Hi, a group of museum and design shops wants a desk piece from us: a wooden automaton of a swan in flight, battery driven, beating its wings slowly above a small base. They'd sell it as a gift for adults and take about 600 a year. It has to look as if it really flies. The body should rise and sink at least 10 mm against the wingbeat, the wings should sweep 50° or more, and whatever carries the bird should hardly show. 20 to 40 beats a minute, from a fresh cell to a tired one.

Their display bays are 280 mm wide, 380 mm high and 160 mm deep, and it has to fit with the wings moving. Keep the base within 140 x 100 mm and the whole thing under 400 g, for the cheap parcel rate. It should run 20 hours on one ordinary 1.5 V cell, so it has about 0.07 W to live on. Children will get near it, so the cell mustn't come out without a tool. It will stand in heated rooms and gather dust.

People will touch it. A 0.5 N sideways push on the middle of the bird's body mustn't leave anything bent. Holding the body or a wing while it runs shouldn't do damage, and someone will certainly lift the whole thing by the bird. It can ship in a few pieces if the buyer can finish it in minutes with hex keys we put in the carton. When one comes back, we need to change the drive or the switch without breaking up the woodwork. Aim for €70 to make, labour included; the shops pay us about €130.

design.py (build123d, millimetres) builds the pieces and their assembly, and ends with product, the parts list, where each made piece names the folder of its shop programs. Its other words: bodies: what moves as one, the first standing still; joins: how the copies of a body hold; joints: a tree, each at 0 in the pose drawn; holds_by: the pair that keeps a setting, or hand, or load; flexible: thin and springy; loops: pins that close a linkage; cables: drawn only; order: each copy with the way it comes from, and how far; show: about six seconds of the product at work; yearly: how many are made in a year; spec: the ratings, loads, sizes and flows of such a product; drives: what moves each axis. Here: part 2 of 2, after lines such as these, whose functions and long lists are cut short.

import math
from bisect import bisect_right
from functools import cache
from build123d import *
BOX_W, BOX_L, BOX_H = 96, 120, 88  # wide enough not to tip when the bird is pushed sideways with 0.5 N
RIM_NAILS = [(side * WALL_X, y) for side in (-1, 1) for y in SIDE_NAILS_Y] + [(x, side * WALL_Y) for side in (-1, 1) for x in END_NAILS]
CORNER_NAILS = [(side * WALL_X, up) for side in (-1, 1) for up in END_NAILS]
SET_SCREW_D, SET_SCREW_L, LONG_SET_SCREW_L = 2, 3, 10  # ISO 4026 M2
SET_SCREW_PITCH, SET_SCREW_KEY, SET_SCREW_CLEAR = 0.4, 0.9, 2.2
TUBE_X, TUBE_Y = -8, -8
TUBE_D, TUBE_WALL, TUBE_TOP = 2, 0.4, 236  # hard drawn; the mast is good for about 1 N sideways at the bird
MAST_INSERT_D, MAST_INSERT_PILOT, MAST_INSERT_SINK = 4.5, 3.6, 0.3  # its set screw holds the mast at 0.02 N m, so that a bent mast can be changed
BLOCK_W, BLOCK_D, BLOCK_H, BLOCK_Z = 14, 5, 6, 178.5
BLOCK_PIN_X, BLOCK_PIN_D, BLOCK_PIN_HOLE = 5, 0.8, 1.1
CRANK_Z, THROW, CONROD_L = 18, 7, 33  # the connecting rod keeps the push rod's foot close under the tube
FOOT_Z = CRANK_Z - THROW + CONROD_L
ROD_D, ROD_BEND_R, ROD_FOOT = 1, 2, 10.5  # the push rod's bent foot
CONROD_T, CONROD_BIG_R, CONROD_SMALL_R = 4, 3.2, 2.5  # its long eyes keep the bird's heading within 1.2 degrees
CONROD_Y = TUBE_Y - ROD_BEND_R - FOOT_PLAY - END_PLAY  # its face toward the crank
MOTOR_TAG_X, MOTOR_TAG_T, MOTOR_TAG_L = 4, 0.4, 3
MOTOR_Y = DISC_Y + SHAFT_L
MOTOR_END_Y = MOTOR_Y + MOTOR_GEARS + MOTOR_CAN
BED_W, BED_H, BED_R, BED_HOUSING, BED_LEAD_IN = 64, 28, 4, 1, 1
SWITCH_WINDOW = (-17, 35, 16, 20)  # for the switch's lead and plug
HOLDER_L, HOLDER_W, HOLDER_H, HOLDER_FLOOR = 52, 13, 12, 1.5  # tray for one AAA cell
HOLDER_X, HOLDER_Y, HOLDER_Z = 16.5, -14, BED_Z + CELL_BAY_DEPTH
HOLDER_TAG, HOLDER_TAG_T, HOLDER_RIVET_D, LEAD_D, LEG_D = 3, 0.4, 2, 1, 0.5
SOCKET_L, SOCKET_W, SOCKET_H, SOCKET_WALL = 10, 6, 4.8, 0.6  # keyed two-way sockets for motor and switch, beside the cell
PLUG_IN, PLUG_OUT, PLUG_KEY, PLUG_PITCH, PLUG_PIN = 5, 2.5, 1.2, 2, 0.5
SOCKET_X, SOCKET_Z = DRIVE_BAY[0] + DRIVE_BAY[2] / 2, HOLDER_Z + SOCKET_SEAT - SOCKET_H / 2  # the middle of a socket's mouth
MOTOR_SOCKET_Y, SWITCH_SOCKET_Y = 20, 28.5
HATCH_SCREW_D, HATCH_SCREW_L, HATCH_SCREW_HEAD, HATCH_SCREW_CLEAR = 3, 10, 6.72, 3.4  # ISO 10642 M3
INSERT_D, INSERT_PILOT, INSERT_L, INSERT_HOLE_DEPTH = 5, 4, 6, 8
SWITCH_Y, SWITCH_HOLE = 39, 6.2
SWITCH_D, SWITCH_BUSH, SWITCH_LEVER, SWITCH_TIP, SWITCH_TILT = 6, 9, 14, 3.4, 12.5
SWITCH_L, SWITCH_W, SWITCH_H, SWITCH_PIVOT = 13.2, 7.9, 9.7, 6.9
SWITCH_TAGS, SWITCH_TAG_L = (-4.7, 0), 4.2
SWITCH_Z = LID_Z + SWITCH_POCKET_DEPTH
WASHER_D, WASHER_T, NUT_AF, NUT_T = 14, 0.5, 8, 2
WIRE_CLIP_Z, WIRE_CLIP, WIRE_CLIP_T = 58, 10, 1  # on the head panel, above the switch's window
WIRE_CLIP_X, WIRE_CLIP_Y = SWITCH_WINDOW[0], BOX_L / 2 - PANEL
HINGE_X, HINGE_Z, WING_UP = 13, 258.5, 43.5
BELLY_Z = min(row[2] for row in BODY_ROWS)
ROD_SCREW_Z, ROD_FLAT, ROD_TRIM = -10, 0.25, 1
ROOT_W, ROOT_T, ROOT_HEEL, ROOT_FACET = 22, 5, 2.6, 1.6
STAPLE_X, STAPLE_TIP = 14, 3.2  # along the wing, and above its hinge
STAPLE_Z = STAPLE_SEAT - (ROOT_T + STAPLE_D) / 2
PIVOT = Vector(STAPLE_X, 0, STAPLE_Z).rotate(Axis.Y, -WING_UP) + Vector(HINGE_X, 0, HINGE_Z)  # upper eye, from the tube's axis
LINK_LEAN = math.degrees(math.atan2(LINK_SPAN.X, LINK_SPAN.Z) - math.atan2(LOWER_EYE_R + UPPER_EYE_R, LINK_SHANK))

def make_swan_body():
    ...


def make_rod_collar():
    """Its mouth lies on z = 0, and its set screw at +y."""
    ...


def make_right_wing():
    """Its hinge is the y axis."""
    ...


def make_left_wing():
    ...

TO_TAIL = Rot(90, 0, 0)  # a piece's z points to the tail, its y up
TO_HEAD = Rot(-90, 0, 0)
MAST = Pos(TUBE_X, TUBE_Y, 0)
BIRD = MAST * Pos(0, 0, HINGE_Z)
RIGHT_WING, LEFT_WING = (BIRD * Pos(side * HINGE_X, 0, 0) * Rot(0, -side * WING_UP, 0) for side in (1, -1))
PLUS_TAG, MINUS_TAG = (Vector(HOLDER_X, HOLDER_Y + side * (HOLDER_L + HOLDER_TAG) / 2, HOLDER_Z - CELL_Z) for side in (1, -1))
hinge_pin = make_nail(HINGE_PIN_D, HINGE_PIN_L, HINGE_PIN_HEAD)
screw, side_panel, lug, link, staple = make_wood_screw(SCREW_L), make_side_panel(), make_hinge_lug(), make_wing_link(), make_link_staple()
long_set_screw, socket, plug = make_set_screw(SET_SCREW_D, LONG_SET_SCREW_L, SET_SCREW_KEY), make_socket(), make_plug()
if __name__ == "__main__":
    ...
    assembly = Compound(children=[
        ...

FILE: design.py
        BIRD * make_swan_body(),  # Swan body-1
        BIRD * Pos(0, 0, BELLY_Z) * make_rod_collar(),  # Rod collar-1
        BIRD * Pos(0, ROD_D / 2 - ROD_FLAT + LONG_SET_SCREW_L, ROD_SCREW_Z) * TO_HEAD * long_set_screw,  # Long set screw-2
        *[BIRD * Rot(0, 0, turn) * Pos(HINGE_X, 0, 0) * lug for turn in (0, 180)],  # Hinge lug
        RIGHT_WING * make_right_wing(),  # Right wing-1
        LEFT_WING * make_left_wing(),  # Left wing-1
        *[wing * Pos(0, -ROOT_W / 2, 0) * TO_TAIL * hinge_pin for wing in (RIGHT_WING, LEFT_WING)],  # Hinge pin
        *[wing * Pos(side * STAPLE_X, 0, STAPLE_Z) * staple for side, wing in ((1, RIGHT_WING), (-1, LEFT_WING))],  # Link staple
        *[MAST * Rot(0, 0, turn) * Pos(BLOCK_PIN_X, 0, BLOCK_Z) * Rot(0, LINK_LEAN, 0) * link for turn in (0, 180)],  # Wing link
    ])


# ---- Product

ABOVE, BELOW, TAIL, HEAD, LEFT, RIGHT = [0, 0, 1], [0, 0, -1], [0, -1, 0], [0, 1, 0], [-1, 0, 0], [1, 0, 0]
STROKE = 2 * THROW
WING_NORMAL = [[-side * math.sin(math.radians(WING_UP)), 0, math.cos(math.radians(WING_UP))] for side in (1, -1)]
MOTOR_NAME = "micro metal gear motor N20, 1.5 V, 35 rpm"
SWITCH_NAME = "toggle switch M6, long lever, on-off, SPST, 3 A 250 V"
HOLDER_NAME = "open battery holder for one AAA cell, 1.5 V, with solder tags"
BESIDE_TRAY = HOLDER_X + HOLDER_W / 2 + 1
LEVER_LEAN = SWITCH_LEVER * math.tan(math.radians(SWITCH_TILT))
CLIP_WAY_Y = WIRE_CLIP_Y - WIRE_CLIP_T - 1
TAG_Y, SWITCH_TAG_Z = MOTOR_END_Y + MOTOR_TAG_L, SWITCH_Z - SWITCH_H - SWITCH_TAG_L
SOCKET_BACK, PLUG_BACK, POLE = SOCKET_X + SOCKET_L, SOCKET_X - PLUG_OUT, PLUG_PITCH / 2
BEND = 3.6 * LEAD_D
LOW_LEAD_Z = SOCKET_Z - 2 * BEND


def made(folder, material, finish):
    return {"folder": folder, "material": material, "finish": finish}


def walnut(folder):
    return made(folder, "walnut", "walnut")


def wood_insert(diameter, thread, pitch):
    span = {"from": [0, 0, 0], "to": [0, 0, -INSERT_L]}
    return {"bought": f"threaded insert for wood M{thread} x {INSERT_L}, flush", "material": "brass", "finish": "brass", "grams": 0.5,
            "threads": [{"male": False, "d": thread, "pitch": pitch, **span}, {"male": True, "d": diameter, "pitch": -1.5, **span}]}


def nails(first, count):
    return [f"Box nail-{first + k}" for k in range(count)]


def put(*copies, way=None, travel=30):
    return {"put": list(copies), **({"from": way, "travel": travel} if way else {})}


def plug_in(plug):
    return {"put": [plug], "path": [[-PLUG_IN - 0.5, 0, 0], [0, 0, -BED_H]]}


def lead(colour, *points):
    return {"d": LEAD_D, "finish": f"{colour} pvc", "through": [["base", list(at), list(way)] for at, way in points]}


def motor_lead(colour, side):
    """From a tag, in a loop under the can, to the motor's plug."""
    x, y, foot = TUBE_X + side * MOTOR_TAG_X, MOTOR_SOCKET_Y + side * POLE, PLUG_BACK - 2 * BEND
    loop = (CRANK_Z - LOW_LEAD_Z) / 2
    return lead(colour, ((x, TAG_Y, CRANK_Z), HEAD), ((x, TAG_Y + loop, CRANK_Z - loop), BELOW), ((x, min(TAG_Y, y + foot - x), LOW_LEAD_Z), TAIL),
                ((foot, y, LOW_LEAD_Z), RIGHT), ((PLUG_BACK - BEND, y, SOCKET_Z - BEND), ABOVE), ((PLUG_BACK, y, SOCKET_Z), RIGHT))


def switch_lead(colour, side):
    """From a tag through the clip, in a slack loop, and down the window to the switch's plug."""
    x, y = WIRE_CLIP_X + side * 0.8, SWITCH_WINDOW[1] - side * 0.8
    return lead(colour, ((SWITCH_TAGS[side > 0], SWITCH_Y, SWITCH_TAG_Z), BELOW), ((x, CLIP_WAY_Y, WIRE_CLIP_Z + 2), BELOW), ((x, CLIP_WAY_Y, WIRE_CLIP_Z - 2), BELOW),
                ((x, CLIP_WAY_Y - 6, 50), TAIL), ((x, 28, 50), TAIL), ((x, 22, 44), BELOW), ((x, 28, 38), HEAD), ((x, y, 31), BELOW), ((x, y, 13), BELOW),
                ((TUBE_X - 2, y, 7), RIGHT), ((PLUG_BACK, SWITCH_SOCKET_Y - side * POLE, SOCKET_Z), RIGHT))


def wing_steps(wing, k, side):
    return [
        {"group": wing, "steps": [put(f"Link staple-{k}"), {"put": [f"Wing link-{k}"], "in_place": "threaded"}, put(f"{wing.capitalize()}-1", way=WING_NORMAL[k - 1], travel=12)]},
        put(f"@{wing}", way=[side, 0, 0]),
        put(f"Hinge pin-{k}", way=TAIL, travel=25),
    ]


product = {
    "name": "Walnut flying swan automaton",
    "yearly": 600,
    "pieces": {
        "Bottom": walnut("bottom"),
        "Lid": walnut("lid"),
        "Side panel": walnut("side_panel"),
        "Tail panel": walnut("end_panel"),
        "Head panel": walnut("end_panel"),
        "Battery hatch": walnut("battery_hatch"),
        "Motor block": walnut("motor_block"),
        "Tube support": walnut("tube_support"),
        "Swan body": walnut("swan_body"),
        "Right wing": walnut("right_wing"),
        "Left wing": walnut("left_wing"),
        "Guide tube": made("guide_tube", "brass C260", "brass"),
        "Link block": made("link_block", "brass C360", "brass"),
        "Hinge lug": made("hinge_lug", "brass C360", "brass"),
        "Rod collar": made("rod_collar", "brass C360", "brass"),
        "Crank disc": made("crank_disc", "brass C360", "brass"),
        "Connecting rod": made("connecting_rod", "brass C260", "brass"),
        "Crank pin": made("crank_pin", "stainless steel 303", "stainless steel"),
        "Push rod": made("push_rod", "stainless spring steel 301", "stainless steel"),
        "Wing link": made("wing_link", "stainless spring steel 301", "stainless steel"),
        "Link clip": {**made("link_clip", "stainless spring steel 301", "stainless steel"), "flexible": True},
        "Link staple": made("link_staple", "stainless steel 304", "stainless steel"),
        "Rod sleeve": made("rod_sleeve", "silicone", "white silicone"),
        "Motor saddle": made("motor_saddle", "PA12", "white plastic"),
        "Box nail": {"bought": "brass nail 1 x 12, round head 2", "material": "brass", "finish": "brass", "grams": 0.085},
        "Hinge pin": {"bought": "brass nail 1 x 20, round head 2.2, nickel plated", "material": "brass", "finish": "nickel", "grams": 0.14},
        "Tail screw": {"bought": "WOOD 2.5x20", "finish": "blackened steel"},
        "Head screw": {"bought": "WOOD 2.5x20", "finish": "blackened steel"},
        "Wood screw": {"bought": "WOOD 2.5x10"},
        "Hatch screw": {"bought": "ISO10642 M3x10", "finish": "blackened steel"},
        "Set screw": {"bought": "ISO4026 M2x3"},  # it goes in with removable thread-locker, which has no join of its own
        "Long set screw": {"bought": "ISO4026 M2x10"},
        "Block set screw": {"bought": "ISO4026 M1.6x2"},
        "E-clip": {"bought": "DIN6799 1.5"},
        "Insert": wood_insert(INSERT_D, HATCH_SCREW_D, 0.5),
        "Mast insert": wood_insert(MAST_INSERT_D, SET_SCREW_D, SET_SCREW_PITCH),
        "Gearmotor": {"bought": MOTOR_NAME, "material": "steel", "finish": "zinc steel", "grams": 8.5},
        "Gearmotor shaft": {"bought": MOTOR_NAME, "material": "steel", "finish": "steel", "grams": 1.5},
        "Capacitor": {"bought": "ceramic disc capacitor 100 nF 50 V, tinned leads", "material": "ceramic, tinned copper", "finish": "#c8792a plastic", "grams": 0.2},
        "Socket": {"bought": "wire-to-wire socket, keyed, 2 pins, 2 mm pitch, 2 A, crimp contacts", "material": "nylon, tinned brass", "finish": "white plastic", "grams": 0.3},
        "Plug": {"bought": "wire-to-wire plug, keyed, 2 pins, 2 mm pitch, 2 A, crimp contacts", "material": "nylon, tinned bronze", "finish": "white plastic", "grams": 0.2},
        "Switch bush": {"bought": SWITCH_NAME, "material": "brass", "finish": "nickel plated", "grams": 1.6,
                        "threads": [{"male": True, "d": SWITCH_D, "pitch": 0.75, "from": [0, 0, 0.5], "to": [0, 0, SWITCH_BUSH]}]},
        "Switch case": {"bought": SWITCH_NAME, "material": "thermoset plastic", "finish": "black plastic", "grams": 1.2},
        "Switch lever": {"bought": SWITCH_NAME, "material": "brass", "finish": "chrome", "grams": 1.2},
        "Switch terminals": {"bought": SWITCH_NAME, "material": "brass", "finish": "tinned", "grams": 0.12},
        "Switch washer": {"bought": "washer 6.2 x 14 x 0.5, nickel plated", "material": "steel", "finish": "nickel", "grams": 0.5},
        "Switch nut": {"bought": "thin panel nut M6x0.75, hexagon 8, 2 thick, brass", "material": "brass", "finish": "nickel", "grams": 0.52,
                       "threads": [{"male": False, "d": SWITCH_D, "pitch": 0.75, "from": [0, 0, 0], "to": [0, 0, NUT_T]}]},
        "Holder tray": {"bought": HOLDER_NAME, "material": "black plastic", "finish": "black plastic", "grams": 2.3},
        "Holder contacts": {"bought": HOLDER_NAME, "material": "spring steel, nickel plated", "finish": "nickel", "grams": 0.4, "flexible": True},
        "Cell": {"bought": "CELL AAA"},
        "Wire clip": {"bought": "self-adhesive cable clip 10 x 10, nylon", "material": "nylon", "finish": "white plastic", "grams": 0.2},
    },
    "bodies": {
        "base": ["Bottom-1"],
        "crank": ["Gearmotor shaft-1", "Crank disc-1", "Set screw-1", "Crank pin-1", "E-clip-1"],
        "connecting rod": ["Connecting rod-1"],
        "bird": ["Push rod-1", "Rod sleeve-1", "Swan body-1", "Rod collar-1", "Long set screw-2", "Hinge lug-1", "Hinge lug-2"],
        "right wing": ["Right wing-1", "Hinge pin-1", "Link staple-1"],
        "left wing": ["Left wing-1", "Hinge pin-2", "Link staple-2"],
        "right link": ["Wing link-1"],
        "left link": ["Wing link-2"],
        "toggle": ["Switch lever-1"],
    },
    "joins": [
        *[[wall, "Lid-1", "glue"] for wall in ("Side panel-1", "Side panel-2", "Tail panel-1", "Head panel-1")],
        *[[side, end, "glue"] for side in ("Side panel-1", "Side panel-2") for end in ("Tail panel-1", "Head panel-1")],
        ["Motor block-1", "Bottom-1", "glue"],
        ["Tube support-1", "Lid-1", "glue"],
        ["Link block-1", "Guide tube-1", "solder"],
        ["Wire clip-1", "Head panel-1", "glue"],
        ["Motor saddle-1", "Gearmotor-1", "clamp"],
        ["Capacitor-1", "Gearmotor-1", "solder"],
        *[[f"Socket-{k}", "Motor block-1", "glue"] for k in (1, 2)],
        *[[f"Plug-{k}", f"Socket-{k}", "press"] for k in (1, 2)],
        ["Crank pin-1", "Crank disc-1", "glue"],
        ["Rod sleeve-1", "Push rod-1", "press"],
        ["Rod collar-1", "Swan body-1", "glue"],
        ["Link clip-1", "Link block-1", "clamp"],
        *[[f"Hinge lug-{k}", "Swan body-1", "glue"] for k in (1, 2)],
        *[[f"{pin}-{k}", wing, how] for pin, how in (("Hinge pin", "press"), ("Link staple", "glue")) for k, wing in ((1, "Right wing-1"), (2, "Left wing-1"))],
    ],
    "joints": [
        {"name": "crank", "type": "hinge", "on": "base", "moves": "crank", "at": [TUBE_X, MOTOR_Y, CRANK_Z], "axis": HEAD},
        {"name": "crank pin", "type": "hinge", "on": "crank", "moves": "connecting rod", "at": [TUBE_X, CONROD_Y - CONROD_T / 2, CRANK_Z - THROW], "axis": HEAD},
        {"name": "lift", "type": "slide", "on": "base", "moves": "bird", "at": [TUBE_X, TUBE_Y, TUBE_TOP], "axis": ABOVE, "range": [0, STROKE]},
        *[{"name": f"{hand} wing", "type": "hinge", "on": "bird", "moves": f"{hand} wing", "at": [TUBE_X + side * HINGE_X, TUBE_Y, HINGE_Z], "axis": [0, side, 0], "range": [0, 62]}
          for hand, side in (("right", 1), ("left", -1))],
        *[{"name": f"{hand} link", "type": "hinge", "on": "base", "moves": f"{hand} link", "at": [TUBE_X + side * BLOCK_PIN_X, TUBE_Y, BLOCK_Z], "axis": [0, side, 0], "range": [0, 2]}
          for hand, side in (("right", 1), ("left", -1))],
        {"name": "switch", "type": "hinge", "on": "base", "moves": "toggle", "at": [0, SWITCH_Y, SWITCH_Z + SWITCH_PIVOT], "axis": HEAD, "range": [0, 2 * SWITCH_TILT], "holds_by": ["Switch lever-1", "Switch bush-1"]},
    ],
    "loops": [
        {"between": ["connecting rod", "bird"], "at": [TUBE_X, CONROD_Y - CONROD_T / 2, FOOT_Z], "axis": HEAD},
        *[{"between": [f"{hand} link", f"{hand} wing"], "at": [TUBE_X + side * PIVOT.X, TUBE_Y, PIVOT.Z], "axis": HEAD} for hand, side in (("right", 1), ("left", -1))],
    ],
    # The motor is wound for one cell: 3.75 ohm, geared 298 to 1. Behind 0.35 ohm of cell, leads and plugs it makes 34 rpm at 1.5 V and 24 at 1.1 V.
    "drives": [{"joint": "crank", "by": ["Gearmotor-1", "Gearmotor shaft-1"], "rated": 0.022, "peak": 0.075, "speed": 180, "brake": False}],
    # One rail: 1.5 V from the AAA cell, 0.045 A running and 0.37 A stalled, on 26 AWG leads and 2 A plugs; no driver, board or sensor.
    # The holder's leads end in the two sockets, which a yellow bridge puts in series: plus, switch, motor, minus. Either plug works in either socket.
    # The switch is the stop; 100 nF lies across the motor.
    "cables": [
        lead("red", (PLUS_TAG + (1.5, 1, 0), RIGHT), ((SOCKET_BACK + BEND, PLUS_TAG.Y + 5, PLUS_TAG.Z), HEAD), ((SOCKET_BACK + BEND, SWITCH_SOCKET_Y + POLE - BEND, LOW_LEAD_Z), HEAD),
             ((SOCKET_BACK + BEND, SWITCH_SOCKET_Y + POLE, SOCKET_Z - BEND), ABOVE), ((SOCKET_BACK, SWITCH_SOCKET_Y + POLE, SOCKET_Z), LEFT)),
        switch_lead("red", -1),
        switch_lead("yellow", 1),
        lead("yellow", ((SOCKET_BACK, SWITCH_SOCKET_Y - POLE, SOCKET_Z), RIGHT), ((SOCKET_BACK + BEND, (MOTOR_SOCKET_Y + SWITCH_SOCKET_Y) / 2, SOCKET_Z), TAIL), ((SOCKET_BACK, MOTOR_SOCKET_Y + POLE, SOCKET_Z), LEFT)),
        motor_lead("yellow", 1),
        motor_lead("black", -1),
        lead("black", ((SOCKET_BACK, MOTOR_SOCKET_Y - POLE, SOCKET_Z), RIGHT), ((BESIDE_TRAY, MOTOR_SOCKET_Y - 6, SOCKET_Z), TAIL), ((BESIDE_TRAY, MINUS_TAG.Y + 3.5, MINUS_TAG.Z), TAIL), (MINUS_TAG + (1.5, -1, 0), LEFT)),
    ],
    # Lid, works and bird are each finished on the bench; switch and motor have their leads and plugs before they go in.
    # The works go in and come out through the open bottom, and the switch is plugged in through the hatch.
    # The collar is glued in with its screw in place to clock it. Nothing is pressed on the standing mast: the bird slips on, and the link clip is pinched in across the block.
    "order": [
        put("Side panel-1"),
        put("Head panel-1", way=HEAD),
        put("Wire clip-1", way=TAIL),
        put("Side panel-2", way=LEFT),
        put("Tail panel-1", way=TAIL),
        put(*nails(1 + len(RIM_NAILS), len(CORNER_NAILS)), way=TAIL),
        put(*nails(1 + len(RIM_NAILS) + len(CORNER_NAILS), len(CORNER_NAILS)), way=HEAD),
        {"group": "lid", "steps": [
            put("Lid-1"),
            {"put": ["Switch bush-1", "Switch case-1", "Switch lever-1", "Switch terminals-1"], "path": [[0, 0, -SWITCH_BUSH - 0.2], [LEVER_LEAN, 0, -SWITCH_LEVER], [0, 0, -10]]},
            *[{"put": [ring], "path": [[0, 0, SWITCH_Z + SWITCH_BUSH - BOX_H + 0.2], [-LEVER_LEAN, 0, SWITCH_LEVER], [0, 0, 10]]} for ring in ("Switch washer-1", "Switch nut-1")],
            {"group": "support", "steps": [put("Tube support-1"), put("Mast insert-1", way=HEAD)]},
            put("@support", way=BELOW),
            {"group": "mast", "steps": [put("Guide tube-1"), put("Link block-1", way=ABOVE, travel=70), put("Block set screw-1", way=HEAD, travel=10)]},
            put("@mast", way=ABOVE),
            put("Long set screw-1", way=HEAD, travel=15),
        ]},
        put("@lid", way=ABOVE),
        put(*nails(1, len(RIM_NAILS)), way=ABOVE),
        {"group": "works", "steps": [
            put("Motor block-1"),
            put("Insert-1", "Insert-2", way=BELOW),
            put("Bottom-1", way=BELOW),
            put("Holder tray-1", "Holder contacts-1", way=BELOW),
            put("Wood screw-1", "Wood screw-2", way=BELOW),
            put("Socket-1", "Socket-2", way=BELOW),
            {"group": "drive", "steps": [
                put("Gearmotor-1", "Gearmotor shaft-1"),
                put("Capacitor-1", way=BELOW),
                {"group": "crank", "steps": [put("Crank disc-1"), put("Crank pin-1", way=TAIL)]},
                put("@crank", way=TAIL),
                put("Set screw-1", way=BELOW),
                put("Connecting rod-1", way=TAIL),
                put("E-clip-1", way=ABOVE, travel=10),
            ]},
            put("@drive", way=BELOW, travel=50),
            put("Motor saddle-1", way=BELOW),
            put("Wood screw-3", "Wood screw-4", way=BELOW),
            plug_in("Plug-1"),
            put("Push rod-1", way=HEAD),
            put("Rod sleeve-1", way=TAIL),
        ]},
        put("@works", way=BELOW, travel=HINGE_Z),
        put("Tail screw-1", way=TAIL),
        put("Head screw-1", way=HEAD),
        plug_in("Plug-2"),
        put("Cell-1", way=BELOW),
        put("Battery hatch-1", way=BELOW),
        put("Hatch screw-1", "Hatch screw-2", way=BELOW),
        {"group": "bird", "steps": [
            put("Swan body-1"),
            put("Hinge lug-1", way=RIGHT),
            put("Hinge lug-2", way=LEFT),
            put("Rod collar-1", way=BELOW),
            *wing_steps("right wing", 1, 1),
            *wing_steps("left wing", 2, -1),
        ]},
        put("@bird", way=ABOVE, travel=100),
        put("Long set screw-2", way=HEAD),
        put("Link clip-1", way=HEAD, travel=10),
    ],
    "show": [{"move": {"switch": 2 * SWITCH_TILT}, "seconds": 0.3}, {"move": {"crank": 1080}, "seconds": 6, "steady": True}, {"move": {"switch": 0}, "seconds": 0.3}],
    "spec": {"grams": 370, "volts": 1.5, "watts": 0.07, "run_hours": 20,
             "work": [{"drive": "crank", "by": "motor", "out": "lift", "travel": STROKE, "newtons": 0.5, "rated": 22}]},
}
